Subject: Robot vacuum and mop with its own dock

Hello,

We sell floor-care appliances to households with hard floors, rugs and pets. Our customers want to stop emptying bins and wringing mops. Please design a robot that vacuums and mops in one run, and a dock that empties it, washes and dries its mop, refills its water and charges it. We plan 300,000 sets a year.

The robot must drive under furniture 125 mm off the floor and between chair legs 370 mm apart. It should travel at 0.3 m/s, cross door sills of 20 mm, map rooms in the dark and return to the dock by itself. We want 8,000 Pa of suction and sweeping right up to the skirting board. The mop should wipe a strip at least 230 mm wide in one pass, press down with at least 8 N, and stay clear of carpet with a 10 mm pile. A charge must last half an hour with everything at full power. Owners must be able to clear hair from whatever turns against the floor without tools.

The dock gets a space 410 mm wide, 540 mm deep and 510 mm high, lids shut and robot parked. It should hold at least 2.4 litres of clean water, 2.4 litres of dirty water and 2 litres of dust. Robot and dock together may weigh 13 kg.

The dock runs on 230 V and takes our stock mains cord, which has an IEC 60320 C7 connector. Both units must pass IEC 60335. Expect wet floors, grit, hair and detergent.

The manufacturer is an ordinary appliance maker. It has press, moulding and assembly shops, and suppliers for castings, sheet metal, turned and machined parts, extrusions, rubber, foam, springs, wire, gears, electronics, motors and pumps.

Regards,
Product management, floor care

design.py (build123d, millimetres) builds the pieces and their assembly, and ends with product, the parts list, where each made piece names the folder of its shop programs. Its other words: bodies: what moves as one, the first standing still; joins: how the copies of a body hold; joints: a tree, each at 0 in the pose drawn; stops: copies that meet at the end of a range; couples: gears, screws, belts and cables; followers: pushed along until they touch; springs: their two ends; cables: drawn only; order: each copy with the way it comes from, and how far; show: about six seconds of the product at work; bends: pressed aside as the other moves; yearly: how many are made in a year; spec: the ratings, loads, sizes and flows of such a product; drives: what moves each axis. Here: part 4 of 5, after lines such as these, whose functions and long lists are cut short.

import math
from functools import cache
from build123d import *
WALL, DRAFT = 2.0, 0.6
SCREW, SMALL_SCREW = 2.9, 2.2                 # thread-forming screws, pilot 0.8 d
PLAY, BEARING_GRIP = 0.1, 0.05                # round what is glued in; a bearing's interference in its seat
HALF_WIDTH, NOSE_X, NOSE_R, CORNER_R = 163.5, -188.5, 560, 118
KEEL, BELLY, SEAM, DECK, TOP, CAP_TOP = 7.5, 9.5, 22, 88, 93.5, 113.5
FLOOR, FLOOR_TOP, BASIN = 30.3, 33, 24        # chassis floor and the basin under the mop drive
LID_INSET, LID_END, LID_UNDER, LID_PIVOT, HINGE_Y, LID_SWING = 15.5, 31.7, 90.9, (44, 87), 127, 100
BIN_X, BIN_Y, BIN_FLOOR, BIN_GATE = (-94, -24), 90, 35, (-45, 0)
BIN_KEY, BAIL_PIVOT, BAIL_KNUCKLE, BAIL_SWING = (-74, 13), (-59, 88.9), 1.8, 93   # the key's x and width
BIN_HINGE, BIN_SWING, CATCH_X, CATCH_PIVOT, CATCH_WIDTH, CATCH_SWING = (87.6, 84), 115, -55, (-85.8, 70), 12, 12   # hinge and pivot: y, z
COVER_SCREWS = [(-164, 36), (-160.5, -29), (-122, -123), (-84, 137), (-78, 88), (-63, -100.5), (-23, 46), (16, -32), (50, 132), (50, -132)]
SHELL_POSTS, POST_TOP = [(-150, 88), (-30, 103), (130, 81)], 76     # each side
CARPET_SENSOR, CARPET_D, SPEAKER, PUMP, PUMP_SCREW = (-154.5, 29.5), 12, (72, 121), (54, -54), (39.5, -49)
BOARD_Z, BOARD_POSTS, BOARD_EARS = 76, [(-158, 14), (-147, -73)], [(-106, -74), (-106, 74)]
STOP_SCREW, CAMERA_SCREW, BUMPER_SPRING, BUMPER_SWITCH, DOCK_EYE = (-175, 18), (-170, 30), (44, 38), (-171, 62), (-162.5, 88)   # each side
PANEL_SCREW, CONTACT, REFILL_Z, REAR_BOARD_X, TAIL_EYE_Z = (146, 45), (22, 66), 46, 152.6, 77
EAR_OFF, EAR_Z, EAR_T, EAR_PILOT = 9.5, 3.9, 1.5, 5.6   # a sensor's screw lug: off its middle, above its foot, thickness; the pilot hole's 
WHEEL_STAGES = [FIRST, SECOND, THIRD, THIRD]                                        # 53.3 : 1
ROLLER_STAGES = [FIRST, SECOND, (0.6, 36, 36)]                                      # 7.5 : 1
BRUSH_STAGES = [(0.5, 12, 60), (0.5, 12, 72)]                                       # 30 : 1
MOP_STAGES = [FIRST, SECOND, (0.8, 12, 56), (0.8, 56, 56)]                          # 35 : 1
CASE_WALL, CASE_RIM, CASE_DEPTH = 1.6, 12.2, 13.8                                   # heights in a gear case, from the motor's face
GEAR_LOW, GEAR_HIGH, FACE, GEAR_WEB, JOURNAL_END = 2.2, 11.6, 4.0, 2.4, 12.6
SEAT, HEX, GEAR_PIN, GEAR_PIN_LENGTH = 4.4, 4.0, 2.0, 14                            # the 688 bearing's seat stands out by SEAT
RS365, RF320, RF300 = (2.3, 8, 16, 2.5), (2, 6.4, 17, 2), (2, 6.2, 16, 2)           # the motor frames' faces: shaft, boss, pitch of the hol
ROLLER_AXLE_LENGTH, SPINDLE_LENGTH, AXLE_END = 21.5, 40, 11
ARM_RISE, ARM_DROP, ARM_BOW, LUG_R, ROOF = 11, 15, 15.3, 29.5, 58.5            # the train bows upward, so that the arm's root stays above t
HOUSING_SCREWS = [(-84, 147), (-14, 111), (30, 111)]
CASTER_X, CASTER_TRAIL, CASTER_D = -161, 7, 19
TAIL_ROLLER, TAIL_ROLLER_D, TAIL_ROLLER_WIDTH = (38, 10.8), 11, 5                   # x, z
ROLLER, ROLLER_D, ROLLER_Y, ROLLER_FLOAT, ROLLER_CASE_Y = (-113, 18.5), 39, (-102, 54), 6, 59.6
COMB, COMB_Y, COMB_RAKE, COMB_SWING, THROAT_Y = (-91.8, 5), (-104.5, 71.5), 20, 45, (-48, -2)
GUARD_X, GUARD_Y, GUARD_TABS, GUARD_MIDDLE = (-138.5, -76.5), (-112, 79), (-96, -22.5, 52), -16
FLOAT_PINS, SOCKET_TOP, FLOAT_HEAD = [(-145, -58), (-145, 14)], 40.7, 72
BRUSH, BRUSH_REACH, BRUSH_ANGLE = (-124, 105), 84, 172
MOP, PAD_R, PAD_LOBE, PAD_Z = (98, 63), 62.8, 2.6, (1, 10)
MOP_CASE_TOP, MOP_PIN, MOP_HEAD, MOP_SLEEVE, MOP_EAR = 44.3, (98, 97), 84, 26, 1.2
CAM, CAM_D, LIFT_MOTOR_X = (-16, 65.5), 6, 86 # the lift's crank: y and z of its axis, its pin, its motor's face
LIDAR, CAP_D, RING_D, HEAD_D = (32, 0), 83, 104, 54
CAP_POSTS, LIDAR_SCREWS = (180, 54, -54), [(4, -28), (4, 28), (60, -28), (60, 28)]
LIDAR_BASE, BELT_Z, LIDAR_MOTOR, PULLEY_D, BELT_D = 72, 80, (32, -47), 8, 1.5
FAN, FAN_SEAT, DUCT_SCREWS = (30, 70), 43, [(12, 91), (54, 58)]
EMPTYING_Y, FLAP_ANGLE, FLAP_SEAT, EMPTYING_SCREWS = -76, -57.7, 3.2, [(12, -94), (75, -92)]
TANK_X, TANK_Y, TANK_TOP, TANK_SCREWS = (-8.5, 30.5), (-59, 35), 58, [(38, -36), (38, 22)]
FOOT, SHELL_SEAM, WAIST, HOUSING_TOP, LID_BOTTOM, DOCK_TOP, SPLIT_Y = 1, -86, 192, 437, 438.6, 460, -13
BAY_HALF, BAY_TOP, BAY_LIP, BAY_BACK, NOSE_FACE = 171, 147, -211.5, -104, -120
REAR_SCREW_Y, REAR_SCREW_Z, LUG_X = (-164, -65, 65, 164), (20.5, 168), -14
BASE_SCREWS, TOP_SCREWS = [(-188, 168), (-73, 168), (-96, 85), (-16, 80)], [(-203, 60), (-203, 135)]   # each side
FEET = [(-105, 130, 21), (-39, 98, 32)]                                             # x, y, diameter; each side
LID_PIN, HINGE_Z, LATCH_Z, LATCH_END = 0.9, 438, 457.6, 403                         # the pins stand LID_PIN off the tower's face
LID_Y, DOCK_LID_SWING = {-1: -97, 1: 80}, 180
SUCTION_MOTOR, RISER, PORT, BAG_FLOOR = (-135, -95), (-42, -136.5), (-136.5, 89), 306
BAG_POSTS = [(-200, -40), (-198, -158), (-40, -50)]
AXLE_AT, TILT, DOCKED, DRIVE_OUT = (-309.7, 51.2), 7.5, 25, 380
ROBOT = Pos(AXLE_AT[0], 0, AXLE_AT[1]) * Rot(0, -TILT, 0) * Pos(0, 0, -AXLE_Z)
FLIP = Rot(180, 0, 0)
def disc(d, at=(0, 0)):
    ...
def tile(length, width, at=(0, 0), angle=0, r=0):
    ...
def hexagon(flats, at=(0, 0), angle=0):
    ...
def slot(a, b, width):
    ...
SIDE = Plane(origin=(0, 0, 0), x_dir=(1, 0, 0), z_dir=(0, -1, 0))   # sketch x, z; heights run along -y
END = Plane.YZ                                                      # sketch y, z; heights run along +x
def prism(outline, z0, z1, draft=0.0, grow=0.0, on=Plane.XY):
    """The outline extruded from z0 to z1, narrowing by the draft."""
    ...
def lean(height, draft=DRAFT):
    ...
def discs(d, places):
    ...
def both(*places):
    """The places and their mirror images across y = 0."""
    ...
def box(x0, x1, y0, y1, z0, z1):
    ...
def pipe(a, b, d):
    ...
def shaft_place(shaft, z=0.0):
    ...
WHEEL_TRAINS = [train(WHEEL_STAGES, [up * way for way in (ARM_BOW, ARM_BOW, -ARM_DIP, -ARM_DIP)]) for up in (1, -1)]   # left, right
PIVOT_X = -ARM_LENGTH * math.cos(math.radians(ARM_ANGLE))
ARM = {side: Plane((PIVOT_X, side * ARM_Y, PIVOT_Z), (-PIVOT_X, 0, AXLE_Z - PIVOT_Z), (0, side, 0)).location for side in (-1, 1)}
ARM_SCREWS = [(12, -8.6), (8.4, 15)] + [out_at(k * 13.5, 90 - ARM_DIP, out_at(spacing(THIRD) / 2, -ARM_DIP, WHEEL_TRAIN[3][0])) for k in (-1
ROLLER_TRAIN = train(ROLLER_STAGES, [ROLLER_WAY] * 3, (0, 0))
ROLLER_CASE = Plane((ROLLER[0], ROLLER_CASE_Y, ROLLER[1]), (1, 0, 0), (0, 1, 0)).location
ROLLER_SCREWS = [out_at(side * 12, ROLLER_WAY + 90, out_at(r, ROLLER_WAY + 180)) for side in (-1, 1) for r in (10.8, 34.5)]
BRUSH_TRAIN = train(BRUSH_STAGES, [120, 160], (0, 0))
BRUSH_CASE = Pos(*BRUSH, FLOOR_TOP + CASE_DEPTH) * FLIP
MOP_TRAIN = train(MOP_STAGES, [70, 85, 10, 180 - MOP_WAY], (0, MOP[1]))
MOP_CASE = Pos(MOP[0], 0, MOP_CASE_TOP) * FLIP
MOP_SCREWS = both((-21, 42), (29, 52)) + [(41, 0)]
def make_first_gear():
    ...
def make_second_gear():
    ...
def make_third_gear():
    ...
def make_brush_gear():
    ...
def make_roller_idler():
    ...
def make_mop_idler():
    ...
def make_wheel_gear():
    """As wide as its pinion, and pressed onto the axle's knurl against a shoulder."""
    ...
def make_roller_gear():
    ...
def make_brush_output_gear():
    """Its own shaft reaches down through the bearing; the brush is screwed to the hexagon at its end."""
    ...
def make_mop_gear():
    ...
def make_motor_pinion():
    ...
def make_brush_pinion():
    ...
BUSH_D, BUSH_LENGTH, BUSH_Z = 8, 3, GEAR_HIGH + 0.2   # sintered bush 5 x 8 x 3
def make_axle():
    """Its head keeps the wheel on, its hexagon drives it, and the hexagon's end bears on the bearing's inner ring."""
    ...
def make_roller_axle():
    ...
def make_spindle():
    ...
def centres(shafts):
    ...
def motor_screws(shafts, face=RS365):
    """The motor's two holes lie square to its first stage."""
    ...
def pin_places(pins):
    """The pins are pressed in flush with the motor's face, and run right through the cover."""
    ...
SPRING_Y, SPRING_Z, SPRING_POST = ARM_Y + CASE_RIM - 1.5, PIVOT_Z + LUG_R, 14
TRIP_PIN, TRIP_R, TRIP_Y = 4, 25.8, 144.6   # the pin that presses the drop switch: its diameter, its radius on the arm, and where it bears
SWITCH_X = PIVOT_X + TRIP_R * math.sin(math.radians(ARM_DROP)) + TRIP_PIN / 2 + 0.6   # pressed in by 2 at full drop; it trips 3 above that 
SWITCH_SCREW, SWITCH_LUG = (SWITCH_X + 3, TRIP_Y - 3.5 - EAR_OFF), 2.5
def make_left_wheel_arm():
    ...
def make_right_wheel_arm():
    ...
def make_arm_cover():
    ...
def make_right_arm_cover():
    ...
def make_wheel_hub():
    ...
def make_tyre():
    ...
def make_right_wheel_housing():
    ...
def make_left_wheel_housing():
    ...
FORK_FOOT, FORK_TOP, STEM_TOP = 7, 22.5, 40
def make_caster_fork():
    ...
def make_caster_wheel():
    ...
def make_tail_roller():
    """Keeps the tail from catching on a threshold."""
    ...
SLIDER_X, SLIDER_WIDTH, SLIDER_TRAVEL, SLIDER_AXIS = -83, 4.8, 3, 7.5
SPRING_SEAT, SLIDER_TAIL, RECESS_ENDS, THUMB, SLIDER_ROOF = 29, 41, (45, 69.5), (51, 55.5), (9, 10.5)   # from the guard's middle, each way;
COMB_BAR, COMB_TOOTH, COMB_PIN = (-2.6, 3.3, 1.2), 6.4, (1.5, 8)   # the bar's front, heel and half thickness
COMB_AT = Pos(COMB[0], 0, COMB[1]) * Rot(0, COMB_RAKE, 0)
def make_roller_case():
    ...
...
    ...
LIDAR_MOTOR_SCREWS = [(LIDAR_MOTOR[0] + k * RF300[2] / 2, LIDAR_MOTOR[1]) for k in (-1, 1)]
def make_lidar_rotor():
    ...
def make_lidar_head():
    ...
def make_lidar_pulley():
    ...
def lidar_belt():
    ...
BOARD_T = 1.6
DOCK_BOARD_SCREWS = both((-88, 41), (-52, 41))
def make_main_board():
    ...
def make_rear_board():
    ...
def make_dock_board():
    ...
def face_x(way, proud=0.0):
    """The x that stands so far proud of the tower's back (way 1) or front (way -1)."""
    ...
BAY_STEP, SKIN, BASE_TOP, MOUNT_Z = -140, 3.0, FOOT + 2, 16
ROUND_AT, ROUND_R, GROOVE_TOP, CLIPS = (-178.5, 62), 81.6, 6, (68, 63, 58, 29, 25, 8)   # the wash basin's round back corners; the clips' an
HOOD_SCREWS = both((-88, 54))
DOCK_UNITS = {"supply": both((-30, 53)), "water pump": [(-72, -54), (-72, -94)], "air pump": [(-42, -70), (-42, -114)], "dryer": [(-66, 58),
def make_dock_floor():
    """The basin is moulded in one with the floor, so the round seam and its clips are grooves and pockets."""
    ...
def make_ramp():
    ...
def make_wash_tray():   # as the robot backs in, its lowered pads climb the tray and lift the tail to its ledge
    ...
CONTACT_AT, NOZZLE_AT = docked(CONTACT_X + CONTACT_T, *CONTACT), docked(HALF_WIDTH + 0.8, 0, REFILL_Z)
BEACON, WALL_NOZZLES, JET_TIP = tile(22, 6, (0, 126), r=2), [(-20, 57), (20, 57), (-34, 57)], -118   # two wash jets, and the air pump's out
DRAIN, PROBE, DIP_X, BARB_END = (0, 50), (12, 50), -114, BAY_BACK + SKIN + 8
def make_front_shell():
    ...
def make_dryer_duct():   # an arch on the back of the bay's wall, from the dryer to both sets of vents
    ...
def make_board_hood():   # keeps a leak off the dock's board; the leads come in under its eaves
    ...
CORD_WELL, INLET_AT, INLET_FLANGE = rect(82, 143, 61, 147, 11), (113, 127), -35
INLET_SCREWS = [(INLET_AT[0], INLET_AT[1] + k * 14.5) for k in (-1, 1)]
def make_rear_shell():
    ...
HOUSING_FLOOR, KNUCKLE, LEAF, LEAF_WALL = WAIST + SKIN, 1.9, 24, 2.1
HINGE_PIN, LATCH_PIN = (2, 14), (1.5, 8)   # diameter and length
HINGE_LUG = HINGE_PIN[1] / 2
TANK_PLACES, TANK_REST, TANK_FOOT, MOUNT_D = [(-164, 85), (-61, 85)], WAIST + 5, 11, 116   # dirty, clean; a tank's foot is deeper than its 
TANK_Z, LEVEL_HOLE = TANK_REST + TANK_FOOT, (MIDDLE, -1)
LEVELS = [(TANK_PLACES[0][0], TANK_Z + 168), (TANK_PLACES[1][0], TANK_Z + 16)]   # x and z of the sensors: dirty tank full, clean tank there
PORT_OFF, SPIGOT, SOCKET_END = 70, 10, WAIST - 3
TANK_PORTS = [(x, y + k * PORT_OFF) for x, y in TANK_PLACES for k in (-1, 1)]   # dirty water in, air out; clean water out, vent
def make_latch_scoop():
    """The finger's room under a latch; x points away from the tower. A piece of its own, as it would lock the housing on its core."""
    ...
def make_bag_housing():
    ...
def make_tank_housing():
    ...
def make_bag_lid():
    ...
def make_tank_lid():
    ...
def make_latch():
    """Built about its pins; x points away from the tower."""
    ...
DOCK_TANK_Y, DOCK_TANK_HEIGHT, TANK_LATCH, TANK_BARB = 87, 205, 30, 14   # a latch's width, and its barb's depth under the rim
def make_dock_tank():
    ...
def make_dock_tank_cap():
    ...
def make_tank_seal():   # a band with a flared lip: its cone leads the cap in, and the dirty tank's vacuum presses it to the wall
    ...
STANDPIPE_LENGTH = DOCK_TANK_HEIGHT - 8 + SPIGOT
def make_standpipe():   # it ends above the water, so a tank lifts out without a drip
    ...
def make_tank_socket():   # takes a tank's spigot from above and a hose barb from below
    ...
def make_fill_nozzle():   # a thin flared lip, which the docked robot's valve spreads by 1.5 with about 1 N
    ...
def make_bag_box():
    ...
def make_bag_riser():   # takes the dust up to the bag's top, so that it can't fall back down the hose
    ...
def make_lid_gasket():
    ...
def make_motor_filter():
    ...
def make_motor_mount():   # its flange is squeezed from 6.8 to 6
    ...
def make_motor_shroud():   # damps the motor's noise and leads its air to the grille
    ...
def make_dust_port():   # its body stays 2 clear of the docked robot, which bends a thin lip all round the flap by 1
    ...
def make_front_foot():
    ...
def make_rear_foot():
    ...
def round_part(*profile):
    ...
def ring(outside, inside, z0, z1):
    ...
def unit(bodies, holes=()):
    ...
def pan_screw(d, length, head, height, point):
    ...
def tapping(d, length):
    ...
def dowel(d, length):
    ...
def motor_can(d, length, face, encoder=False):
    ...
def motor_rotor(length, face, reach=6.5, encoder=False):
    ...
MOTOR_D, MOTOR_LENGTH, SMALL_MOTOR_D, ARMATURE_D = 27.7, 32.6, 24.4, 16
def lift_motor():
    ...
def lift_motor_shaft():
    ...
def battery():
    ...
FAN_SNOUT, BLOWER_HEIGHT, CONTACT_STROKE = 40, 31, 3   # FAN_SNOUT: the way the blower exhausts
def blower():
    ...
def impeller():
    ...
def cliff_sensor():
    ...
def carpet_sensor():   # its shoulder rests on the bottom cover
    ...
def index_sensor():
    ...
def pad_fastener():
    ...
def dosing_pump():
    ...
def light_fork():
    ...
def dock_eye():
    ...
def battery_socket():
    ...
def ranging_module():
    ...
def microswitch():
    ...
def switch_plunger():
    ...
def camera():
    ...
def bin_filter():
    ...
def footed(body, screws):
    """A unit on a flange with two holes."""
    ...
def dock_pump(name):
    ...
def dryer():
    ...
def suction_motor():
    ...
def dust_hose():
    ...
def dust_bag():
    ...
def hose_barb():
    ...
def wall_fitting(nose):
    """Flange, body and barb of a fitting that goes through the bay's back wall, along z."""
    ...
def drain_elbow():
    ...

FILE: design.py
def well_probe():
    """Its two pins end 4 below the well's lowest rim."""
    y, z = PROBE
    pins = [prism(disc(1.5, (DIP_X, y + k)), 26, z) for k in (-1.8, 1.8)]
    return unit([pipe((DIP_X - 2, y, z), (BAY_BACK + SKIN + 2, y, z), 6.4), pipe((BAY_BACK - 2, y, z), (BAY_BACK, y, z), 9), *pins])


def float_valve():
    """Its ball shuts the air line when the water is 25 under the rim."""
    return unit([prism(disc(14), -6, 5), prism(disc(26, (0, -21)), -38, 5), prism(slot((0, 0), (0, -21), 12), 0, 5)], [prism(disc(SPIGOT + PLAY), -6, 0), prism(disc(22, (0, -21)), -38, -6)])


def mains_plug():
    y, z = INLET_AT
    return unit([prism(tile(8, 15, INLET_AT, r=3.5), -34, -23, on=END), prism(tile(15, 25, (y, z - 1), r=2), -23.5, -8, on=END), prism(disc(9, (-15, y)), z - 32, z - 12), prism(disc(4.5, (-15, y)), z - 58, z - 32)] + [prism(disc(12, (-15, y)), z - k - 2.5, z - k) for k in (16, 21, 26)])


def refill_valve():
    return unit([prism(disc(20), -1, 0), prism(disc(8), 0, 11)], [prism(disc(3), -1, 9), pipe((0, 0, 7.5), (0, -5, 7.5), 2)])


def dock_contact():
    return round_part((2.55, -1), (5.5, -1), (5.5, 0), (4, 0), (4, 10), (2, 10), (2, 15), (0, 15), (0, 8), (2.55, 8))


def contact_plunger():
    """The docked robot pushes it in by half of its stroke."""
    tip = CONTACT_AT.X - NOSE_FACE - CONTACT_STROKE / 2
    return round_part((0, tip), (1, tip), (2.5, tip + 1), (2.5, 4), (0, 4))


def mains_inlet():
    return unit([prism(tile(12, 20, INLET_AT, r=2), -40, -25, on=END), prism(slot(*INLET_SCREWS, 8), INLET_FLANGE - 2, INLET_FLANGE, on=END)],
                [prism(tile(8.2, 15.2, INLET_AT, r=3.5), -34, -20, on=END)] + [prism(o, -40, INLET_FLANGE, on=END) for o in discs(3.2, INLET_SCREWS)])


# ---------------------------------------------------------------- places
def heads(places, z, frame=ROBOT):
    """Screws that go in from above."""
    return [frame * Pos(x, y, z) for x, y in places]


def from_below(places, z, frame=ROBOT):
    return [frame * Pos(x, y, z) * FLIP for x, y in places]


SIDES = (-1, 1)
ALONG_X, ALONG_Y = Rot(0, 90, 0), Rot(-90, 0, 0)
ARMS = [ROBOT * ARM[side] for side in SIDES]
ROLLER_BOX, BRUSH_BOX, MOP_BOX = ROBOT * ROLLER_CASE, ROBOT * BRUSH_CASE, ROBOT * MOP_CASE
GEARBOXES = [*zip(ARMS, WHEEL_TRAINS), (ROLLER_BOX, ROLLER_TRAIN), (MOP_BOX, MOP_TRAIN), (BRUSH_BOX, BRUSH_TRAIN)]
MOTORS = [frame * Pos(*shafts[0][0]) * Rot(0, 0, motor_screws(shafts)[1]) for frame, shafts in GEARBOXES]
ROTORS = [frame * shaft_place(shafts[0]) for frame, shafts in GEARBOXES]
WHEELS = [arm * shaft_place(shafts[4]) for arm, shafts in GEARBOXES[:2]]
ROLLER_SHAFT = ROLLER_BOX * shaft_place(ROLLER_TRAIN[3])
ROLLER_AT = ROLLER_SHAFT * Pos(0, 0, ROLLER_Y[1] - 2 - ROLLER_CASE_Y) * FLIP
SLIDERS = [ROBOT * Pos(SLIDER_X, GUARD_MIDDLE, 0) * Rot(0, 0, turn) for turn in (180, 0)]
BRUSH_AT = ROBOT * Pos(*BRUSH) * Rot(0, 0, BRUSH_ANGLE)
MOP_SHAFTS = [MOP_BOX * shaft_place(shaft) for shaft in MOP_OUTPUTS]
MOPS = [shaft * Pos(0, 0, MOP_CASE_TOP) * FLIP for shaft in MOP_SHAFTS]
BEARINGS = ([at * Pos(0, 0, -SEAT) for at in (*WHEELS, ROLLER_SHAFT, *MOP_SHAFTS)]
            + [at * Pos(0, 0, CASE_DEPTH + SEAT - 5) for at in (*MOP_SHAFTS, BRUSH_BOX * shaft_place(BRUSH_TRAIN[2]), ROLLER_SHAFT)])
CASTER = ROBOT * Pos(CASTER_X, 0, 0)
CASTER_AXLE = CASTER * Pos(CASTER_TRAIL, 0, CASTER_D / 2) * ALONG_Y
TAIL_AXLE = ROBOT * Pos(TAIL_ROLLER[0], 0, TAIL_ROLLER[1]) * ALONG_Y
LIFT_MOTOR = ROBOT * Pos(LIFT_MOTOR_X, *CAM) * END.location
LIDAR_AT, LIDAR_DRIVE = ROBOT * Pos(*LIDAR), ROBOT * Pos(*LIDAR_MOTOR, LIDAR_BASE)
BLOWER = ROBOT * Pos(*FAN, FAN_SEAT + 3)
REAR_BOARD_AT = ROBOT * Plane((REAR_BOARD_X, 0, 0), (0, -1, 0), (-1, 0, 0)).location
LATCHES = [Pos(face_x(side, LID_PIN), LID_Y[side], LATCH_Z) * Rot(0, 0, 90 - 90 * side) for side in SIDES]
WHEEL_SPRING = SPRING_POST - PIVOT_X - 4
MOP_SPRING = MOP_HEAD - MOP_CASE_TOP - MOP_EAR
DOCK_CONTACTS = [Pos(NOSE_FACE, s * CONTACT[0], CONTACT_AT.Z) * ALONG_X for s in SIDES]
BUMPER_SPRING_LENGTH = -168 - BUMPER_PAD
DROP_SWITCHES = [ROBOT * Pos(SWITCH_X, s * (TRIP_Y - 3.5), ROOF + 3.25) * turn * Pos(0, 0, -3.25) for s, turn in zip(SIDES, (Rot(0, 0, 180), Rot(0, 180, 0)))]


def on_partition(x, z):
    """The frame of something flat on the inside of the tank housing's drafted partition."""
    return Pos(x, SPLIT_Y + 0.4 + 2.25 + lean(HOUSING_TOP - z, 0.5), z) * Rot(0.5, 0, 0)


def on_bin_wall(x, way):
    """The frame of something flat on the bin's drafted front (way -1) or back (way 1), which lies at x under the deck."""
    return ROBOT * Pos(x, 0, DECK) * Rot(0, way * DRAFT, 0) * Pos(0, 0, -DECK) * END.location


def make_wheel_spring():   # at the tyre 6.2 N on the ride stop, 5.4 N in the dock and 4 N at full drop: grip enough to back in, and soft enough to leave the mops their load
    return ring(7, 5.6, 0, WHEEL_SPRING)


def make_mop_spring():   # 3.5 N with the mops down; the two and the module's weight make 10 N
    return ring(11.6, 10.2, 0, MOP_SPRING)


def make_slider_spring():   # 1 N shut, 3 N pinched
    return ring(3.8, 3, 0, SLIDER_TAIL - SPRING_SEAT)


def make_catch_spring():   # 2 N shut
    return ring(3.8, 3, 0, CATCH_SEAT[0] - CATCH_BACK)


def make_bumper_spring():
    return ring(6, 5, 0, BUMPER_SPRING_LENGTH)


if __name__ == "__main__":
    long_screw, short_screw, small_screw, tiny_screw = tapping(SCREW, 9.5), tapping(SCREW, 6.5), tapping(SMALL_SCREW, 9.5), tapping(SMALL_SCREW, 6.5)
    motor_screw, gear_pin, lid_pin, latch_pin = pan_screw(2.5, 5, 5, 2.1, 0.3), dowel(GEAR_PIN, GEAR_PIN_LENGTH), dowel(*HINGE_PIN), dowel(*LATCH_PIN)
    small_motor_screw, lift_screw, bail_pin, bush, fastener = pan_screw(2, 4, 4, 1.6, 0.25), pan_screw(1.6, 4, 3.2, 1.3, 0.2), dowel(*BAIL_PIN), ring(BUSH_D, 5, 0, BUSH_LENGTH), pad_fastener()
    can, rotor = motor_can(MOTOR_D, MOTOR_LENGTH, RS365), motor_rotor(MOTOR_LENGTH, RS365)
    wheel_can, wheel_rotor = motor_can(MOTOR_D, MOTOR_LENGTH, RS365, True), motor_rotor(MOTOR_LENGTH, RS365, encoder=True)
    inner_ring, outer_ring = ring(10.6, 8, 0, 5), ring(16, 11, 0, 5)
    pinion, first, second, third, wheel_gear = make_motor_pinion(), make_first_gear(), make_second_gear(), make_third_gear(), make_wheel_gear()
    hub, tyre, axle, spindle = make_wheel_hub(), make_tyre(), make_axle(), make_spindle()
    mop_idler, mop_gear, holder, cloth, magnet = make_mop_idler(), make_mop_gear(), make_mop_holder(), make_mop_pad(), unit([prism(disc(MAGNET[0]), 0, MAGNET[1])])
    wheel_spring, mop_spring, bumper_spring, float_pin, guide = make_wheel_spring(), make_mop_spring(), make_bumper_spring(), make_float_pin(), make_mop_guide_pin()
    bristles, tuft, roller_cap, hinge, side_window, contact = bristle_row(), bristle_tuft(), make_roller_cap(), make_lid_hinge(), make_side_window(), make_charging_contact()
    cliff, fork, switch, plunger, eye = cliff_sensor(), light_fork(), microswitch(), switch_plunger(), dock_eye()
    latch, dock_tank, tank_cap, motor_mount, front_foot, rear_foot = make_latch(), make_dock_tank(), make_dock_tank_cap(), make_motor_mount(), make_front_foot(), make_rear_foot()
    contact_body, contact_pin, nut = dock_contact(), contact_plunger(), unit([prism(hexagon(13), 0, 4)], [prism(disc(8), 0, 4)])
    standpipe, tank_socket, tank_seal, well_screw = make_standpipe(), make_tank_socket(), make_tank_seal(), tapping(SCREW, 13)
    barb, wall_nozzle, level_sensor = hose_barb(), round_part(*wall_fitting(JET_TIP - BAY_BACK)), unit([box(-10, 10, 0, 7, -13, 13)])
    slider, slider_spring, scoop = make_guard_slider(), make_slider_spring(), make_latch_scoop()
    assembly = Compound(children=[
        Pos() * make_dock_floor(),  # Dock floor-1
        Pos() * make_ramp(),  # Ramp-1
        Pos() * make_wash_tray(),  # Wash tray-1
        Pos() * make_front_shell(),  # Front shell-1
        Pos() * make_rear_shell(),  # Rear shell-1
        Pos() * make_bag_housing(),  # Bag housing-1
        Pos() * make_tank_housing(),  # Tank housing-1
        Pos() * make_bag_lid(),  # Bag lid-1
        Pos() * make_tank_lid(),  # Tank lid-1
        *[at * latch for at in LATCHES],  # Latch
        *[Pos(face_x(side), LID_Y[side], 0) * Rot(0, 0, 90 - 90 * side) * scoop for side in SIDES],  # Latch scoop
        *[Pos(face_x(-side, LID_PIN), LID_Y[side] + k * LEAF - HINGE_LUG, HINGE_Z) * ALONG_Y * lid_pin for side in SIDES for k in (-1, 1)],  # Lid pin
        *[Pos(face_x(side, LID_PIN), LID_Y[side] + k * LEAF - LATCH_PIN[1] / 2, LATCH_Z) * ALONG_Y * latch_pin for side in SIDES for k in (-1, 1)],  # Latch pin
        *[Pos(*at, TANK_Z) * dock_tank for at in TANK_PLACES],  # Dock tank
        *[Pos(*at, TANK_Z + DOCK_TANK_HEIGHT) * tank_cap for at in TANK_PLACES],  # Dock tank cap
        *[Pos(*at, TANK_Z + DOCK_TANK_HEIGHT) * tank_seal for at in TANK_PLACES],  # Tank seal
        *[Pos(*TANK_PORTS[k], TANK_Z - SPIGOT) * standpipe for k in (0, 1, 3)],  # Standpipe
        Pos(*TANK_PORTS[2], TANK_Z) * round_part((2, -SPIGOT), (SPIGOT / 2, -SPIGOT), (SPIGOT / 2, 7), (7, 7), (7, 10), (2, 10)),  # Tank valve-1
        *[Pos(*at, HOUSING_FLOOR) * tank_socket for at in TANK_PORTS],  # Tank socket
        *[at * barb for at in [Pos(*port, SOCKET_END) for port in TANK_PORTS[:3]] + [Pos(NOSE_FACE + 10, 0, NOZZLE_AT.Z) * Rot(0, -90, 0)]],  # Hose barb
        Pos(*TANK_PORTS[1], TANK_Z - SPIGOT + STANDPIPE_LENGTH) * float_valve(),  # Float valve-1
        *[on_partition(*at) * level_sensor for at in LEVELS],  # Level sensor
        Pos() * make_bag_box(),  # Bag box-1
        Pos() * make_bag_riser(),  # Bag riser-1
        Pos() * dust_bag(),  # Dust bag-1
        Pos(0, 0, DOCK_TOP - SKIN - 5) * make_lid_gasket(),  # Lid gasket-1
        Pos(*SUCTION_MOTOR, BAG_FLOOR + SKIN) * make_motor_filter(),  # Motor filter-1
        Pos(*SUCTION_MOTOR, HOUSING_FLOOR + 6) * suction_motor(),  # Suction motor-1
        *[at * motor_mount for at in (Pos(*SUCTION_MOTOR, HOUSING_FLOOR), Pos(*SUCTION_MOTOR, BAG_FLOOR) * FLIP)],  # Motor mount
        Pos(*SUCTION_MOTOR, HOUSING_FLOOR) * make_motor_shroud(),  # Motor shroud-1
        Pos() * make_dust_port(),  # Dust port-1
        Pos() * dust_hose(),  # Dust hose-1
        Pos() * footed([box(-44, -12, -47, 47, MOUNT_Z, 72)], DOCK_UNITS["supply"]),  # Power supply-1
        Pos() * dock_pump("water pump"),  # Wash pump-1
        Pos() * dock_pump("air pump"),  # Air pump-1
        Pos() * dryer(),  # Dryer-1
        Pos() * make_dryer_duct(),  # Dryer duct-1
        *[Pos(BAY_BACK, *at) * ALONG_X * wall_nozzle for at in WALL_NOZZLES],  # Wall nozzle
        Pos() * drain_elbow(),  # Drain elbow-1
        Pos() * well_probe(),  # Well probe-1
        Pos(0, 0, MOUNT_Z) * make_dock_board(),  # Dock board-1
        Pos() * make_board_hood(),  # Board hood-1
        *[at * long_screw for at in heads(HOOD_SCREWS, MOUNT_Z + WALL, Pos())],  # Hood screw
        *[at * contact_body for at in DOCK_CONTACTS],  # Dock contact
        *[at * contact_pin for at in DOCK_CONTACTS],  # Dock contact plunger
        *[at * Pos(0, 0, SKIN) * nut for at in DOCK_CONTACTS],  # Contact nut
        Pos(NOSE_FACE, 0, NOZZLE_AT.Z) * ALONG_X * make_fill_nozzle(),  # Fill nozzle-1
        Pos() * unit([prism(BEACON, NOSE_FACE, NOSE_FACE + 8, grow=-PLAY / 2, on=END)]),  # Beacon-1
        Pos() * mains_inlet(),  # Mains inlet-1
        *[Pos(INLET_FLANGE - 2, *at) * Rot(0, -90, 0) * long_screw for at in INLET_SCREWS],  # Inlet screw
        Pos() * mains_plug(),  # Mains cord-1
        *[Pos(x, y, 0) * front_foot for x, y in both(FEET[0][:2])],  # Front foot
        *[Pos(x, y, 0) * rear_foot for x, y in both(FEET[1][:2])],  # Rear foot
        *[at * long_screw for place, z in zip(BASE_SCREWS, (BASE_TOP + 0.6, BASE_TOP + 0.6, GROOVE_TOP, BASE_TOP + 0.6)) for at in from_below(both(place), z, Pos())],  # Base screw
        *[Pos(LUG_X + WALL, y, z) * ALONG_X * long_screw for y in REAR_SCREW_Y for z in REAR_SCREW_Z],  # Rear screw
        *[at * long_screw for at in heads(both(*TOP_SCREWS), HOUSING_FLOOR, Pos()) + heads(BAG_POSTS, BAG_FLOOR + SKIN, Pos())],  # Tower screw
        *[at * long_screw for at in heads([p for screws in DOCK_UNITS.values() for p in screws], MOUNT_Z + WALL, Pos()) + heads(DOCK_BOARD_SCREWS, MOUNT_Z + BOARD_T, Pos())],  # Unit screw

        ROBOT * make_chassis(),  # Chassis-1
        ROBOT * make_bottom_cover(),  # Bottom cover-1
        ROBOT * make_top_shell(),  # Top shell-1
        ROBOT * make_rear_panel(),  # Rear panel-1
        ROBOT * make_emptying_flap(),  # Emptying flap-1
        *[ROBOT * Pos(CONTACT_X, s * CONTACT[0], CONTACT[1]) * contact for s in SIDES],  # Charging contact
        ROBOT * Pos(HALF_WIDTH - 0.2, 0, REFILL_Z) * Rot(0, -90, 0) * refill_valve(),  # Refill valve-1
        REAR_BOARD_AT * make_rear_board(),  # Rear board-1
        ROBOT * Pos(0, 0, BOARD_Z) * make_main_board(),  # Main board-1
        ROBOT * make_button_strip(),  # Button strip-1
        ROBOT * make_lid(),  # Lid-1
        *[ROBOT * Pos(LID_PIVOT[0], s * HINGE_Y, LID_PIVOT[1]) * SIDE.location * hinge for s in SIDES],  # Lid hinge
        ROBOT * make_bumper(),  # Bumper-1
        ROBOT * make_bumper_strip(),  # Bumper strip-1

        ROBOT * Pos(0, 0, WINDOW_Z) * make_camera_window(),  # Camera window-1
        *[ROBOT * Pos(0, 0, WINDOW_Z) * turn * side_window for turn in (FLIP, Pos())],  # Side window
        *[ROBOT * Pos(BUMPER_PAD, s * BUMPER_SPRING[0], BUMPER_SPRING[1]) * ALONG_X * bumper_spring for s in SIDES],  # Bumper spring
        *[ROBOT * Pos(*at, FLOOR_TOP) * Rot(0, 0, turn) * fork for at, turn in FORKS],  # Light fork
        *[ROBOT * Pos(*at, FLOOR_TOP) * Rot(0, 0, turn) * eye for at, turn in EYES],  # Dock eye
        ROBOT * unit([prism(TAIL_EYE, HALF_WIDTH - 8, HALF_WIDTH - 1, grow=-PLAY / 2, on=END)]),  # Tail eye-1
        ROBOT * camera(),  # Camera-1
        *[ROBOT * Pos(*at, FLOOR) * Rot(0, 0, angle) * cliff for at, angle in CLIFF_PLACES],  # Cliff sensor
        ROBOT * carpet_sensor(),  # Carpet sensor-1
        ROBOT * Pos(*SPEAKER, FLOOR_TOP) * round_part((0, 2), (12, 0), (14, 0), (14, 3), (8, 4), (8, 7), (0, 7)),  # Speaker-1
        ROBOT * Pos(0, 0, BELLY + WALL + 18.75 / 2) * battery(),  # Battery-1
        ROBOT * battery_socket(),  # Battery socket-1

        ARMS[0] * make_left_wheel_arm(),  # Left wheel arm-1
        ARMS[1] * make_right_wheel_arm(),  # Right wheel arm-1
        ARMS[0] * make_arm_cover(),  # Arm cover-1
        ARMS[1] * make_right_arm_cover(),  # Right arm cover-1
        ROBOT * make_left_wheel_housing(),  # Left wheel housing-1
        ROBOT * make_right_wheel_housing(),  # Right wheel housing-1
        *[at * wheel_can for at in MOTORS[:2]],  # Wheel motor
        *[at * wheel_rotor for at in ROTORS[:2]],  # Wheel motor rotor
        *[at * Pos(0, 0, 2) * pinion for at in ROTORS[:4]],  # Motor pinion
        *[frame * shaft_place(shafts[1], GEAR_LOW) * first for frame, shafts in GEARBOXES[:4]],  # First gear
        *[frame * shaft_place(shafts[2], GEAR_HIGH) * FLIP * second for frame, shafts in GEARBOXES[:2] + GEARBOXES[3:4]],  # Second gear
        *[frame * shaft_place(shafts[3], GEAR_LOW) * third for frame, shafts in GEARBOXES[:2]],  # Third gear
        *[at * wheel_gear for at in WHEELS],  # Wheel gear
        *[at * axle for at in WHEELS],  # Axle
        *[at * Pos(0, 0, BUSH_Z) * bush for at in WHEELS],  # Axle bush
        *[at * hub for at in WHEELS],  # Wheel hub
        *[at * tyre for at in WHEELS],  # Tyre
        *[ROBOT * Pos(PIVOT_X + 4, s * SPRING_Y, SPRING_Z) * ALONG_X * wheel_spring for s in SIDES],  # Wheel spring
        *[at * switch for at in DROP_SWITCHES],  # Drop switch
        *[at * plunger for at in DROP_SWITCHES],  # Drop switch plunger
        *[at * inner_ring for at in BEARINGS],  # Bearing inner ring
        *[at * outer_ring for at in BEARINGS],  # Bearing outer ring
        *[frame * at * gear_pin for (frame, _), pins in zip(GEARBOXES, [centres(shafts[1:4]) for shafts in WHEEL_TRAINS] + [centres(ROLLER_TRAIN[1:3]), MOP_PINS, centres(BRUSH_TRAIN[1:2])]) for at in pin_places(pins)],  # Gear pin
        *[at * motor_screw for frame, shafts in GEARBOXES[:4] for at in heads(motor_screws(shafts)[0], CASE_WALL, frame)],  # Motor screw
        *[at * small_motor_screw for at in heads(motor_screws(BRUSH_TRAIN, RF320)[0], CASE_WALL, BRUSH_BOX) + heads(LIDAR_MOTOR_SCREWS, LIDAR_BASE + WALL)],  # Small motor screw
        *[at * small_screw for (frame, _), screws in zip(GEARBOXES, (ARM_SCREWS, [(x, -y) for x, y in ARM_SCREWS], ROLLER_SCREWS, MOP_SCREWS)) for at in heads(screws, CASE_DEPTH, frame)],  # Case screw

        CASTER * make_caster_fork(),  # Caster fork-1
        CASTER_AXLE * make_caster_wheel(),  # Caster wheel-1
        CASTER_AXLE * Pos(0, 0, -9) * dowel(GEAR_PIN, 18),  # Caster pin-1
        CASTER * Pos(0, 0, STEM_TOP) * ring(9, 4.3, 0, 0.8),  # Caster washer-1
        CASTER * Pos(0, 0, STEM_TOP + 0.8) * long_screw,  # Caster screw-1
        TAIL_AXLE * make_tail_roller(),  # Tail roller-1

        ROBOT * make_roller_frame(),  # Roller frame-1
        ROBOT * make_roller_guard(),  # Roller guard-1
        ROBOT * make_suction_boot(),  # Suction boot-1
        *[at * slider for at in SLIDERS],  # Guard slider
        *[at * Pos(0, SPRING_SEAT, SLIDER_AXIS) * ALONG_Y * slider_spring for at in SLIDERS],  # Slider spring
        ROBOT * COMB_AT * make_comb(),  # Comb-1
        *[ROBOT * Pos(COMB[0], y - COMB_PIN[1] / 2, COMB[1]) * ALONG_Y * bail_pin for y in COMB_Y],  # Comb pin
        *[at * float_pin for at in heads(FLOAT_PINS, FLOOR)],  # Float pin
        ROLLER_BOX * make_roller_case(),  # Roller case-1
        ROLLER_BOX * make_roller_case_cover(),  # Roller case cover-1
        MOTORS[2] * can,  # Roller motor-1
        ROTORS[2] * rotor,  # Roller motor rotor-1
        ROLLER_BOX * shaft_place(ROLLER_TRAIN[2], GEAR_HIGH) * FLIP * make_roller_idler(),  # Roller idler-1
        ROLLER_SHAFT * make_roller_gear(),  # Roller gear-1
        ROLLER_SHAFT * Pos(0, 0, AXLE_END - ROLLER_AXLE_LENGTH) * make_roller_axle(),  # Roller axle-1
        ROLLER_SHAFT * Pos(0, 0, -SEAT) * FLIP * make_roller_driver(),  # Roller driver-1
        ROLLER_AT * make_roller_tube(),  # Roller tube-1
        ROLLER_AT * make_roller_blades(),  # Roller blades-1
        *[ROLLER_AT * Rot(0, 0, 60 + 120 * k) * bristles for k in range(3)],  # Bristle row
        *[ROLLER_AT * end * roller_cap for end in (Pos(), Pos(0, 0, ROLLER_LENGTH) * FLIP)],  # Roller cap
        ROLLER_AT * Pos(0, 0, ROLLER_LENGTH + CAP_FLANGE) * make_roller_journal(),  # Roller journal-1
        ROLLER_AT * Pos(0, 0, ROLLER_LENGTH + 3.7) * make_roller_bush(),  # Roller bush-1

        BRUSH_BOX * make_brush_case(),  # Brush case-1
        BRUSH_BOX * make_brush_case_cover(),  # Brush case cover-1
        MOTORS[4] * motor_can(SMALL_MOTOR_D, 21, RF320),  # Brush motor-1
        ROTORS[4] * motor_rotor(21, RF320),  # Brush motor rotor-1
        ROTORS[4] * Pos(0, 0, 2) * make_brush_pinion(),  # Brush pinion-1
        BRUSH_BOX * shaft_place(BRUSH_TRAIN[1], GEAR_LOW) * make_brush_gear(),  # Brush gear-1
        BRUSH_BOX * shaft_place(BRUSH_TRAIN[2]) * make_brush_output_gear(),  # Brush output gear-1
        BRUSH_AT * make_brush_hub(),  # Brush hub-1
        BRUSH_AT * Pos(0, 0, HUB_FLOOR) * FLIP * small_screw,  # Brush screw-1
        *[BRUSH_AT * Rot(0, 0, 120 * k) * tuft for k in range(3)],  # Bristle tuft

        MOP_BOX * make_mop_case(),  # Mop case-1
        MOP_BOX * make_mop_case_cover(),  # Mop case cover-1
        MOTORS[3] * can,  # Mop motor-1
        ROTORS[3] * rotor,  # Mop motor rotor-1
        *[MOP_BOX * shaft_place(shaft, GEAR_LOW) * mop_idler for shaft in MOP_IDLERS],  # Mop idler
        *[at * mop_gear for at in MOP_SHAFTS],  # Mop gear
        *[at * Pos(0, 0, SPINDLE_END) * spindle for at in MOPS],  # Spindle
        *[at * holder for at in MOPS],  # Mop holder
        *[at * Pos(0, 0, SPINDLE_END - MAGNET[1]) * magnet for at in MOPS],  # Mop magnet
        *[at * Pos(0, 0, PAD_Z[0]) * cloth for at in MOPS],  # Mop pad
        *[at * Pos(0, 0, PAD_Z[1] - FASTENER_T) * fastener for at in MOPS],  # Hook disc
        *[at * Pos(0, 0, PAD_Z[1] - 2 * FASTENER_T) * fastener for at in MOPS],  # Loop disc
        *[at * guide for at in heads(both(MOP_PIN), FLOOR)],  # Mop guide pin
        *[at * mop_spring for at in heads(both(MOP_PIN), MOP_HEAD - MOP_SPRING)],  # Mop spring
        LIFT_MOTOR * lift_motor(),  # Lift motor-1
        LIFT_MOTOR * Rot(0, 0, CAM_ANGLE) * lift_motor_shaft(),  # Lift motor shaft-1
        LIFT_MOTOR * Rot(0, 0, CAM_ANGLE) * Pos(0, 0, CAM_X - LIFT_MOTOR_X) * make_lift_cam(),  # Lift cam-1
        ROBOT * make_lift_bracket(),  # Lift bracket-1
        *[at * lift_screw for at in heads(LIFT_SCREWS, 1.6, LIFT_MOTOR)],  # Lift motor screw

        ROBOT * make_bin_well(),  # Bin well-1
        ROBOT * make_bin(),  # Bin-1
        ROBOT * make_bin_lid(),  # Bin lid-1
        *[ROBOT * Pos(x - BAIL_PIN[1] / 2, *BIN_HINGE) * ALONG_X * bail_pin for x in BIN_KNUCKLES],  # Bin hinge pin
        ROBOT * make_bin_catch(),  # Bin catch-1
        ROBOT * Pos(CATCH_X - CATCH_PIN[1] / 2, *CATCH_PIVOT) * ALONG_X * dowel(*CATCH_PIN),  # Catch pin-1
        ROBOT * Pos(CATCH_X, CATCH_BACK, CATCH_SEAT[1]) * ALONG_Y * make_catch_spring(),  # Catch spring-1
        ROBOT * make_bin_handle(),  # Bin handle-1
        *[ROBOT * Pos(BAIL_PIVOT[0], s * (BIN_Y - 8) - BAIL_PIN[1] / 2, BAIL_PIVOT[1]) * ALONG_Y * bail_pin for s in SIDES],  # Bail pin
        ROBOT * Pos(0, 0, BIN_TOP) * make_bin_seal(),  # Bin seal-1
        on_bin_wall(BIN_X[0] - CHANNEL, -1) * make_inlet_gasket(),  # Inlet gasket-1
        on_bin_wall(BIN_X[1] + CHANNEL - GASKET_T, 1) * make_outlet_gasket(),  # Outlet gasket-1
        on_bin_wall(BIN_X[1] + CHANNEL - GASKET_T, 1) * make_emptying_gasket(),  # Emptying gasket-1
        ROBOT * bin_filter(),  # Bin filter-1
        ROBOT * Pos(*FILTER_MAGNET) * ALONG_X * magnet,  # Filter magnet-1
        on_bin_wall(BIN_X[0] + 2.1, -1) * Pos(sum(THROAT_Y) / 2, 60.2) * make_bin_flap(),  # Bin flap-1
        on_bin_wall(BIN_X[1] - 2.9, 1) * make_port_flap(),  # Port flap-1
        ROBOT * make_fan_duct(),  # Fan duct-1
        ROBOT * make_emptying_duct(),  # Emptying duct-1
        ROBOT * Pos(*FAN, FAN_SEAT) * make_fan_mount(),  # Fan mount-1
        BLOWER * blower(),  # Blower-1
        BLOWER * impeller(),  # Blower impeller-1
        BLOWER * Pos(-6, 0, BLOWER_HEIGHT) * make_fan_pad(),  # Fan pad-1
        BLOWER * Rot(0, 0, FAN_SNOUT) * Pos(62, 0, 11.5) * END.location * make_muffler(),  # Muffler-1
        ROBOT * make_water_tank(),  # Water tank-1
        ROBOT * make_water_tank_floor(),  # Water tank floor-1
        ROBOT * dosing_pump(),  # Dosing pump-1

        ROBOT * make_turret_cap(),  # Turret cap-1
        ROBOT * make_lidar_base(),  # Lidar base-1
        LIDAR_AT * Pos(0, 0, BEARING_Z) * ring(28.8, 25, 0, 7),  # Lidar bearing inner ring-1
        LIDAR_AT * Pos(0, 0, BEARING_Z) * ring(37, 29.3, 0, 7),  # Lidar bearing outer ring-1
        LIDAR_AT * make_lidar_rotor(),  # Lidar rotor-1
        LIDAR_AT * Pos(0, 0, BEARING_Z + 7) * round_part((0, -3), (2.95, -3), (2.95, 0), (10, 0), (10, 1.1), (0, 1.1)),  # Lidar coil-1
        LIDAR_AT * make_lidar_head(),  # Lidar head-1
        LIDAR_AT * ranging_module(),  # Ranging module-1
        LIDAR_DRIVE * Rot(0, 0, 90) * motor_can(SMALL_MOTOR_D, 12.5, RF300),  # Lidar motor-1
        LIDAR_DRIVE * motor_rotor(12.5, RF300, 10.5),  # Lidar motor rotor-1
        LIDAR_DRIVE * Pos(0, 0, BELT_Z - LIDAR_BASE) * make_lidar_pulley(),  # Lidar pulley-1
        ROBOT * lidar_belt(),  # Lidar belt-1
        ROBOT * index_sensor(),  # Index sensor-1

        *[at * long_screw for at in from_below(COVER_SCREWS, SEAM - WALL)],  # Cover screw
        *[at * long_screw for at in from_below(both(*SHELL_POSTS[::2]), POST_TOP - WALL)],  # Shell screw
        *[at * well_screw for at in from_below(both(SHELL_POSTS[1]), POST_TOP - 2 * WALL)],  # Well screw
        *[at * long_screw for at in heads(both(*HOUSING_SCREWS) + DUCT_SCREWS + EMPTYING_SCREWS, FLOOR_TOP + WALL) + heads(TANK_SCREWS, FLOOR_TOP + 1.6) + heads(BRUSH_SCREWS, FLOOR_TOP + CASE_WALL + WALL)],  # Module screw
        *[at * long_screw for at in heads(both(CAMERA_SCREW), 44) + heads(both(PANEL_SCREW), 43.2) + heads(BOARD_POSTS + BOARD_EARS, BOARD_Z + BOARD_T) + from_below(LIDAR_SCREWS, LIDAR_BASE)],  # Fitting screw
        *[at * short_screw for at in from_below(both(STOP_SCREW), FLOOR)],  # Bumper stop screw
        *[at * small_screw for at in from_below(CAP_SCREWS, TOP - WALL)],  # Small screw
        *[at * long_screw for at in heads(LIFT_POSTS, BRACKET_Z + WALL)],  # Bracket screw
        ROBOT * Pos(*PUMP_SCREW, FLOOR_TOP + 2.9 + WALL) * long_screw,  # Pump screw-1
        *[at * tiny_screw for at in heads(REAR_BOARD_SCREWS, BOARD_T, REAR_BOARD_AT)],  # Rear board screw
        *[at * tiny_screw for at in heads(SENSOR_SCREWS, FLOOR_TOP + EAR_Z + EAR_T) + heads(both(SWITCH_SCREW), ROOF + SWITCH_LUG + EAR_T) + heads(RANGING_SCREWS, RANGING_SEAT + EAR_T, LIDAR_AT)],  # Sensor screw
    ])


# ---------------------------------------------------------------- the product
def spot(place, x=0.0, y=0.0, z=0.0):
    return [round(c, 3) for c in (place * Pos(x, y, z)).position]


def toward(place, x, y, z):
    return [round(b - a, 5) for a, b in zip(place.position, (place * Pos(x, y, z)).position)]


def some(piece, first, last=None):
    return [f"{piece}-{k}" for k in range(first, (last or first) + 1)]


def ones(*pieces):
    return [f"{piece}-1" for piece in pieces]


def hinge_on(name, on, place, axis=(0, 0, 1), **more):
    return {"name": name, "type": "hinge", "on": on, "moves": name, "at": spot(place), "axis": toward(place, *axis), **more}


def slide_on(name, on, place, axis, travel, **more):
    return {**hinge_on(name, on, place, axis, **more), "type": "slide", "range": travel}


def put(copies, place=Pos(), way=(0, 0, 1), travel=30):
    return {"put": [copies] if isinstance(copies, str) else copies, "from": toward(place, *way), "travel": travel}


def group(name, base, *steps):
    return {"group": name, "steps": [{"put": [base] if isinstance(base, str) else base}, *steps]}


UP, DOWN, BACK, AHEAD, RIGHT, LEFT = (0, 0, 1), (0, 0, -1), (1, 0, 0), (-1, 0, 0), (0, 1, 0), (0, -1, 0)
BLACK, CHARCOAL, GRAPHITE, SLATE, WHITE, BLUE = "#1d1d1f plastic", "#333336 plastic", "#48484d plastic", "#5d5e69 plastic", "#e9e7df plastic", "#2f4468 plastic"
MADE = {
    ("ABS", GRAPHITE): ["Ramp", "Wash tray", "Bag box", "Bag riser"],
    ("ABS V0", GRAPHITE): ["Dock floor", "Front shell", "Rear shell", "Dryer duct", "Board hood"],
    ("ABS V0", SLATE): ["Bag housing", "Motor shroud"],
    ("ABS", SLATE): ["Tank housing", "Bag lid", "Tank lid", "Latch", "Latch scoop"],
    ("ABS", CHARCOAL): ["Bottom cover", "Top shell", "Rear panel", "Lid", "Lid hinge", "Bumper", "Bin lid", "Bin catch", "Bin handle", "Roller guard", "Mop holder", "Wheel hub", "Turret cap"],
    ("ABS", BLACK): ["Chassis", "Left wheel housing", "Right wheel housing", "Roller tube", "Roller cap", "Brush case cover",
                     "Lift bracket", "Bin well", "Fan duct", "Emptying duct", "Lidar base", "Lidar rotor", "Lidar head"],
    ("PA6-GF30", CHARCOAL): ["Left wheel arm", "Right wheel arm", "Arm cover", "Right arm cover", "Roller case cover", "Brush case", "Mop case", "Mop case cover", "Wheel gear"],
    ("PA6-GF30", BLACK): ["Roller frame", "Roller case"],
    ("PA6", BLACK): ["Caster fork", "Caster wheel", "Tail roller", "Roller journal"],
    ("PA6", "#d9d2b8 plastic"): ["Second gear", "Roller idler", "Brush output gear", "Mop gear"],
    ("acetal (POM)", WHITE): ["First gear", "Third gear", "Roller gear", "Brush gear", "Mop idler", "Lift cam", "Roller bush", "Roller driver"],
    ("acetal (POM)", "#7fb2cf plastic"): ["Comb"],
    ("acetal (POM)", BLUE): ["Guard slider"],
    ("PC", "#0e0e12 plastic"): ["Camera window", "Side window"],
    ("TPU", "#474b58 plastic"): ["Button strip"],
    ("PC", "#2c2c30 plastic"): ["Bin"],
    ("PP", "#cfd8dc plastic"): ["Water tank", "Water tank floor"],
    ("ABS", "#aab4bc plastic"): ["Dock tank", "Dock tank cap", "Standpipe"],
    ("TPU", "black rubber"): ["Tyre"],
    ("TPU", BLUE): ["Brush hub"],
    ("rubber EPDM", "black rubber"): ["Bumper strip", "Emptying flap", "Bin flap", "Port flap", "Suction boot", "Fan mount", "Motor mount", "Dust port", "Front foot", "Rear foot",
                                      "Bin seal", "Tank seal", "Tank socket"],
    ("silicone", "black rubber"): ["Fill nozzle"],
    ("rubber NR", "#27425f rubber"): ["Roller blades"],
    ("foam", "#3a3a3a foam"): ["Muffler", "Lid gasket", "Motor filter", "Fan pad", "Inlet gasket", "Outlet gasket", "Emptying gasket"],
    ("fabric", "#4d6680 felt"): ["Mop pad"],   # washable microfibre pile
    ("brass C360", "brass"): ["Motor pinion", "Brush pinion", "Lidar pulley"],
    ("brass C260", "nickel"): ["Charging contact"],
    ("free-cutting steel 11SMnPb30", "nickel"): ["Roller axle", "Spindle"],
    ("cold-heading steel C10C", "nickel"): ["Axle", "Float pin", "Mop guide pin"],
    ("spring steel", "steel"): ["Wheel spring", "Mop spring", "Bumper spring", "Slider spring", "Catch spring"],
    ("FR4", "green"): ["Main board", "Rear board", "Dock board"],
}
STANDARD = {
    "TAPPING 2.9x9.5": ["Rear screw", "Tower screw", "Unit screw", "Caster screw", "Cover screw", "Shell screw", "Module screw", "Fitting screw", "Base screw", "Inlet screw", "Bracket screw", "Pump screw", "Hood screw"],
    "TAPPING 2.9x13": ["Well screw"], "TAPPING 2.9x6.5": ["Bumper stop screw"], "TAPPING 2.2x9.5": ["Case screw", "Small screw", "Brush screw"], "TAPPING 2.2x6.5": ["Rear board screw", "Sensor screw"],
    "ISO7045 M2.5x5": ["Motor screw"], "ISO7045 M2x4": ["Small motor screw"], "ISO7045 M1.6x4": ["Lift motor screw"],
    "ISO4035 M8": ["Contact nut"], "ISO7089 M4": ["Caster washer"], "MAGNET 4x3": ["Mop magnet", "Filter magnet"],
}
UNITS = [   # name as sold, material, then each piece with its finish and grams
    ("brushed DC motor RS-365 12 V 6 W 5000 rpm with Hall encoder, knurled shaft", "steel", ("Wheel motor", "zinc steel", 52), ("Wheel motor rotor", "steel", 20)),
    ("brushed DC motor RS-365 14.4 V 15 W 9000 rpm, knurled shaft", "steel", ("Roller motor", "zinc steel", 50), ("Roller motor rotor", "steel", 20)),
    ("brushed DC motor RS-365 14.4 V 12 W 6300 rpm, knurled shaft", "steel", ("Mop motor", "zinc steel", 50), ("Mop motor rotor", "steel", 20)),

    ("brushed DC motor RF-320 12 V 1.5 W 6000 rpm, knurled shaft", "steel", ("Brush motor", "zinc steel", 24), ("Brush motor rotor", "steel", 9)),
    ("brushed DC motor RF-300 5 V 0.4 W 2000 rpm, knurled shaft", "steel", ("Lidar motor", "zinc steel", 16), ("Lidar motor rotor", "steel", 5)),
    ("N20 gear motor 12 V 0.5 W 30 rpm", "steel", ("Lift motor", "brass", 9), ("Lift motor shaft", "steel", 1)),
    ("brushless blower motor 14.4 V 45 W 8000 Pa with driver", "PBT-GF30", ("Blower", BLACK, 115), ("Blower impeller", BLACK, 30)),
    ("lithium-ion battery pack 4S2P 18650 14.4 V 5200 mAh with protection board, fuse and thermistor", "steel", ("Battery", "#2b5fae plastic", 400)),
    ("BEARING 688 2RS", "steel", ("Bearing inner ring", "steel", 1.3), ("Bearing outer ring", "steel", 2.2)),
    ("BEARING 6805 ZZ", "steel", ("Lidar bearing inner ring", "steel", 9), ("Lidar bearing outer ring", "steel", 13)),
    ("knurled hinge pin 1.5 x 8", "steel", ("Latch pin", "nickel", 0.1)),
    ("knurled hinge pin 1.5 x 8, stainless", "stainless steel 304", ("Bail pin", "steel", 0.1)),
    ("knurled hinge pin 1.5 x 8, stainless", "stainless steel 304", ("Comb pin", "steel", 0.1)),
    ("knurled hinge pin 1.5 x 8, stainless", "stainless steel 304", ("Bin hinge pin", "steel", 0.1)),
    ("knurled hinge pin 2 x 18, stainless", "stainless steel 304", ("Catch pin", "steel", 0.4)),
    ("sintered bronze bush 5 x 8 x 3", "brass", ("Axle bush", "brass", 0.6)),
    ("hook-and-loop disc 108 mm, punched, with adhesive on the hook side", "fabric", ("Hook disc", BLACK, 2), ("Loop disc", "#4d6680 felt", 2)),
    ("hardened and ground pin 2 x 14, knurled at one end", "steel", ("Gear pin", "steel", 0.35)),
    ("knurled hinge pin 2 x 14", "steel", ("Lid pin", "nickel", 0.3)),
    ("knurled hinge pin 2 x 18", "steel", ("Caster pin", "nickel", 0.4)),
    ("laser ranging module 5 V 1 W with inductive supply and optical link", "ABS", ("Ranging module", BLACK, 32)),
    ("inductive supply coil 5 V 1.5 W with optical receiver and socket", "ABS", ("Lidar coil", BLACK, 3)),
    ("battery blade socket 3-way 10 A", "PBT-GF30", ("Battery socket", BLACK, 2)),
    ("colour camera module with LED lamp and vision processor 5 V 2 W", "ABS", ("Camera", BLACK, 28)),
    ("infrared cliff sensor 3.3 V with socket", "PC", ("Cliff sensor", "#0e0e12 plastic", 3)),
    ("ultrasonic carpet sensor 3.3 V with socket", "ABS", ("Carpet sensor", BLACK, 4)),
    ("infrared dock receiver 3.3 V", "PC", ("Dock eye", "#0e0e12 plastic", 2)),
    ("infrared docking transceiver 3.3 V, two receivers and an emitter", "PC", ("Tail eye", "#0e0e12 plastic", 2)),
    ("slotted optical sensor 3.3 V, 2.6 mm gap", "PC", ("Index sensor", BLACK, 0.4)),
    ("slotted optical sensor 3.3 V", "PC", ("Light fork", BLACK, 1)),
    ("microswitch 30 V 0.1 A", "PBT-GF30", ("Drop switch", BLACK, 1), ("Drop switch plunger", WHITE, 0.1)),
    ("loudspeaker 28 mm 8 ohm 1 W", "steel", ("Speaker", "zinc steel", 8)),
    ("dosing pump 5 V 1 W with two outlets", "ABS", ("Dosing pump", WHITE, 18)),
    ("water check valve 8 mm", "ABS", ("Refill valve", WHITE, 2)),
    ("pleated washable dust filter in a frame", "PP", ("Bin filter", WHITE, 22)),
    ("tufted nylon bristle strip", "fabric", ("Bristle row", BLACK, 4)),
    ("nylon bristle tuft", "fabric", ("Bristle tuft", "#55555a plastic", 0.6)),
    ("round rubber belt 1.5 mm", "rubber", ("Lidar belt", "black rubber", 0.4)),
    ("vacuum motor 230 V 550 W with thermal fuse, double insulated", "steel", ("Suction motor", "zinc steel", 980)),
    ("enclosed power supply 230 V to 20 V 90 W, class II, with fuse and motor relay", "PC", ("Power supply", BLACK, 380)),
    ("diaphragm water pump 20 V 6 W with two-way valve", "PP", ("Wash pump", WHITE, 130)),
    ("diaphragm air pump 20 V 6 W", "PP", ("Air pump", WHITE, 110)),
    ("PTC fan heater 20 V 45 W with thermostat and thermal fuse", "PBT-GF30", ("Dryer", BLACK, 190)),
    ("sprung charging contact M8 3 A, 3 mm stroke, 1 N", "brass", ("Dock contact", "nickel", 4), ("Dock contact plunger", "nickel", 2)),
    ("tank check valve 10 mm, opens at 5 kPa", "ABS", ("Tank valve", WHITE, 3)),
    ("float shut-off valve for 10 mm pipe", "ABS", ("Float valve", WHITE, 9)),
    ("capacitive level sensor 5 V, for the outside of a tank", "ABS", ("Level sensor", BLACK, 4)),
    ("two-pin water probe 5 V", "ABS", ("Well probe", BLACK, 2)),
    ("barbed connector for 4 mm hose", "ABS", ("Hose barb", WHITE, 0.3)),
    ("bulkhead nozzle with barb for 4 mm hose", "ABS", ("Wall nozzle", BLACK, 0.5)),
    ("bulkhead elbow with dip tube and barb for 4 mm hose", "ABS", ("Drain elbow", BLACK, 1.5)),
    ("infrared docking beacon and receiver 5 V", "PC", ("Beacon", "#0e0e12 plastic", 3)),
    ("mains inlet IEC 60320 C8 250 V 2.5 A", "PBT-GF30", ("Mains inlet", BLACK, 5)),
    ("angled C7 connector of the 2 x 0.75 mm2 mains cord", "PVC", ("Mains cord", GRAPHITE, 14)),
    ("wire-reinforced rubber suction hose 28 mm bore", "rubber", ("Dust hose", "black rubber", 70)),
    ("nonwoven dust bag 2.5 L with card collar and self-closing flap", "fabric", ("Dust bag", WHITE, 35)),
]
pieces = {name: {"folder": name.lower().replace(" ", "_"), "material": material, "finish": finish} for (material, finish), names in MADE.items() for name in names}
pieces |= {name: {"bought": standard} for standard, names in STANDARD.items() for name in names}
pieces |= {name: {"bought": sold, "material": material, "finish": finish, "grams": grams} for sold, material, *parts in UNITS for name, finish, grams in parts}
for name, (*_, pitch, d) in (("Wheel motor", RS365), ("Roller motor", RS365), ("Mop motor", RS365), ("Brush motor", RF320), ("Lidar motor", RF300)):
    pieces[name]["threads"] = [{"male": False, "d": d, "pitch": {2: 0.4, 2.5: 0.45}[d], "from": [0, k * pitch / 2, 0], "to": [0, k * pitch / 2, -4]} for k in (-1, 1)]
pieces["Lift motor"]["threads"] = [{"male": False, "d": 1.6, "pitch": 0.35, "from": [*at, 0], "to": [*at, -3]} for at in LIFT_SCREWS]
pieces["Dock contact"]["threads"] = [{"male": True, "d": 8, "pitch": 1.25, "from": [0, 0, 0], "to": [0, 0, 10]}]
pieces["Bristle tuft"]["flexible"] = True


def bearing(k):
    return [f"Bearing inner ring-{k}", f"Bearing outer ring-{k}"]


# every gearbox: the body that carries it, its frame, shafts and stages, then each shaft's body and gear from the motor on
TRAINS = [(f"{side} arm", ARMS[k - 1], WHEEL_TRAINS[k - 1], WHEEL_STAGES,
           [(f"{side} wheel motor", f"Motor pinion-{k}"), (f"{side} first gear", f"First gear-{k}"), (f"{side} second gear", f"Second gear-{k}"), (f"{side} third gear", f"Third gear-{k}"), (f"{side} wheel", f"Wheel gear-{k}")])
          for k, side in ((1, "left"), (2, "right"))]
TRAINS += [("roller float", ROLLER_BOX, ROLLER_TRAIN, ROLLER_STAGES, [("roller motor", "Motor pinion-3"), ("roller first gear", "First gear-3"), ("roller idler", "Roller idler-1"), ("roller", "Roller gear-1")]),
           ("mop lift", MOP_BOX, MOP_TRAIN, MOP_STAGES, [("mop motor", "Motor pinion-4"), ("mop first gear", "First gear-4"), ("mop second gear", "Second gear-3"), ("left mop idler", "Mop idler-1"), ("left mop", "Mop gear-1")]),
           ("robot", BRUSH_BOX, BRUSH_TRAIN, BRUSH_STAGES, [("brush motor", "Brush pinion-1"), ("brush gear", "Brush gear-1"), ("side brush", "Brush output gear-1")])]

bodies = {"dock": ["Dock floor-1"],
          "robot": ones("Chassis", "Bottom cover", "Top shell", "Rear panel", "Emptying flap", "Refill valve", "Rear board", "Main board", "Button strip", "Camera", "Carpet sensor", "Speaker", "Battery",
                        "Left wheel housing", "Right wheel housing", "Brush case", "Brush case cover", "Brush motor", "Lift motor", "Lift bracket", "Bin well", "Fan duct", "Emptying duct", "Fan mount",
                        "Blower", "Muffler", "Water tank", "Water tank floor", "Dosing pump", "Turret cap", "Lidar base", "Lidar bearing inner ring", "Lidar motor", "Lidar belt",
                        "Lidar coil", "Battery socket", "Fan pad", "Inlet gasket", "Outlet gasket", "Emptying gasket", "Tail eye", "Index sensor", "Pump screw")
          + [copy for piece, count in (("Charging contact", 2), ("Bumper spring", 2), ("Light fork", 3), ("Dock eye", 2), ("Cliff sensor", 6), ("Wheel spring", 2), ("Drop switch", 2), ("Float pin", 2),
                                       ("Mop guide pin", 2), ("Mop spring", 2), ("Cover screw", 10), ("Shell screw", 4), ("Well screw", 2), ("Module screw", 15), ("Fitting screw", 12), ("Bumper stop screw", 2),
                                       ("Small screw", 3), ("Rear board screw", 2), ("Small motor screw", 4), ("Lift motor screw", 2), ("Bracket screw", 2), ("Sensor screw", 9)) for copy in some(piece, 1, count)]
          + ["Bearing outer ring-8", "Gear pin-13"],
          "roller float": ones("Roller frame", "Roller guard", "Suction boot", "Roller case", "Roller case cover", "Roller motor", "Roller bush") + ["Bearing outer ring-3", "Bearing outer ring-9"]
          + some("Gear pin", 7, 8) + some("Motor screw", 5, 6) + some("Case screw", 9, 12) + some("Comb pin", 1, 2) + some("Slider spring", 1, 2),
          "mop lift": ones("Mop case", "Mop case cover", "Mop motor") + some("Bearing outer ring", 4, 7) + some("Gear pin", 9, 12) + some("Motor screw", 7, 8) + some("Case screw", 13, 17),
          "right mop idler": ["Mop idler-2"], "right mop": ["Mop gear-2"], "comb": ["Comb-1"], "lift cam": ones("Lift cam", "Lift motor shaft"), "fan": ["Blower impeller-1"],
          "caster": ones("Caster fork", "Caster pin", "Caster washer", "Caster screw"), "caster wheel": ["Caster wheel-1"], "tail roller": ["Tail roller-1"], "bin handle": ["Bin handle-1"],
          "lidar": ones("Lidar rotor", "Lidar head", "Ranging module", "Lidar bearing outer ring") + some("Sensor screw", 10, 11), "lidar motor": ones("Lidar pulley", "Lidar motor rotor"),
          "bumper": ones("Bumper", "Bumper strip", "Camera window") + some("Side window", 1, 2), "lid": ["Lid-1"] + some("Lid hinge", 1, 2), "bin catch": ["Bin catch-1"],
          "bin": ones("Bin", "Bin filter", "Filter magnet", "Bin flap", "Port flap", "Catch pin", "Catch spring") + some("Bin hinge pin", 1, 2), "bin lid": ones("Bin lid", "Bin seal") + some("Bail pin", 1, 2),
          "bag lid": ones("Bag lid", "Lid gasket") + some("Latch pin", 1, 2), "tank lid": ["Tank lid-1"] + some("Latch pin", 3, 4), "bag latch": ["Latch-1"], "tank latch": ["Latch-2"]}
bodies |= {body: [gear] for *_, shafts in TRAINS for body, gear in shafts}
bodies["roller"] += ones("Roller tube", "Roller blades", "Roller journal", "Roller axle", "Roller driver") + some("Roller cap", 1, 2) + some("Bristle row", 1, 3) + ["Bearing inner ring-3", "Bearing inner ring-9"]
bodies["side brush"] += ["Brush hub-1", "Brush screw-1", "Bearing inner ring-8"] + some("Bristle tuft", 1, 3)
for body in ("roller motor", "mop motor", "brush motor"):
    bodies[body].append(f"{body.capitalize()} rotor-1")

ARM_COVERS, GASKET_COPIES = ones("Arm cover", "Right arm cover"), ones("Inlet gasket", "Outlet gasket", "Emptying gasket")
FLOOR_SENSORS = some("Cliff sensor", 1, 6) + ["Carpet sensor-1"]
WALL_FITTINGS = some("Wall nozzle", 1, 3) + ones("Drain elbow", "Well probe")
ON_THE_FLOOR, BIN_OUT = {"travel.slide": DRIVE_OUT, "travel.turn": TILT}, {"lid": LID_SWING, "bin": 60}
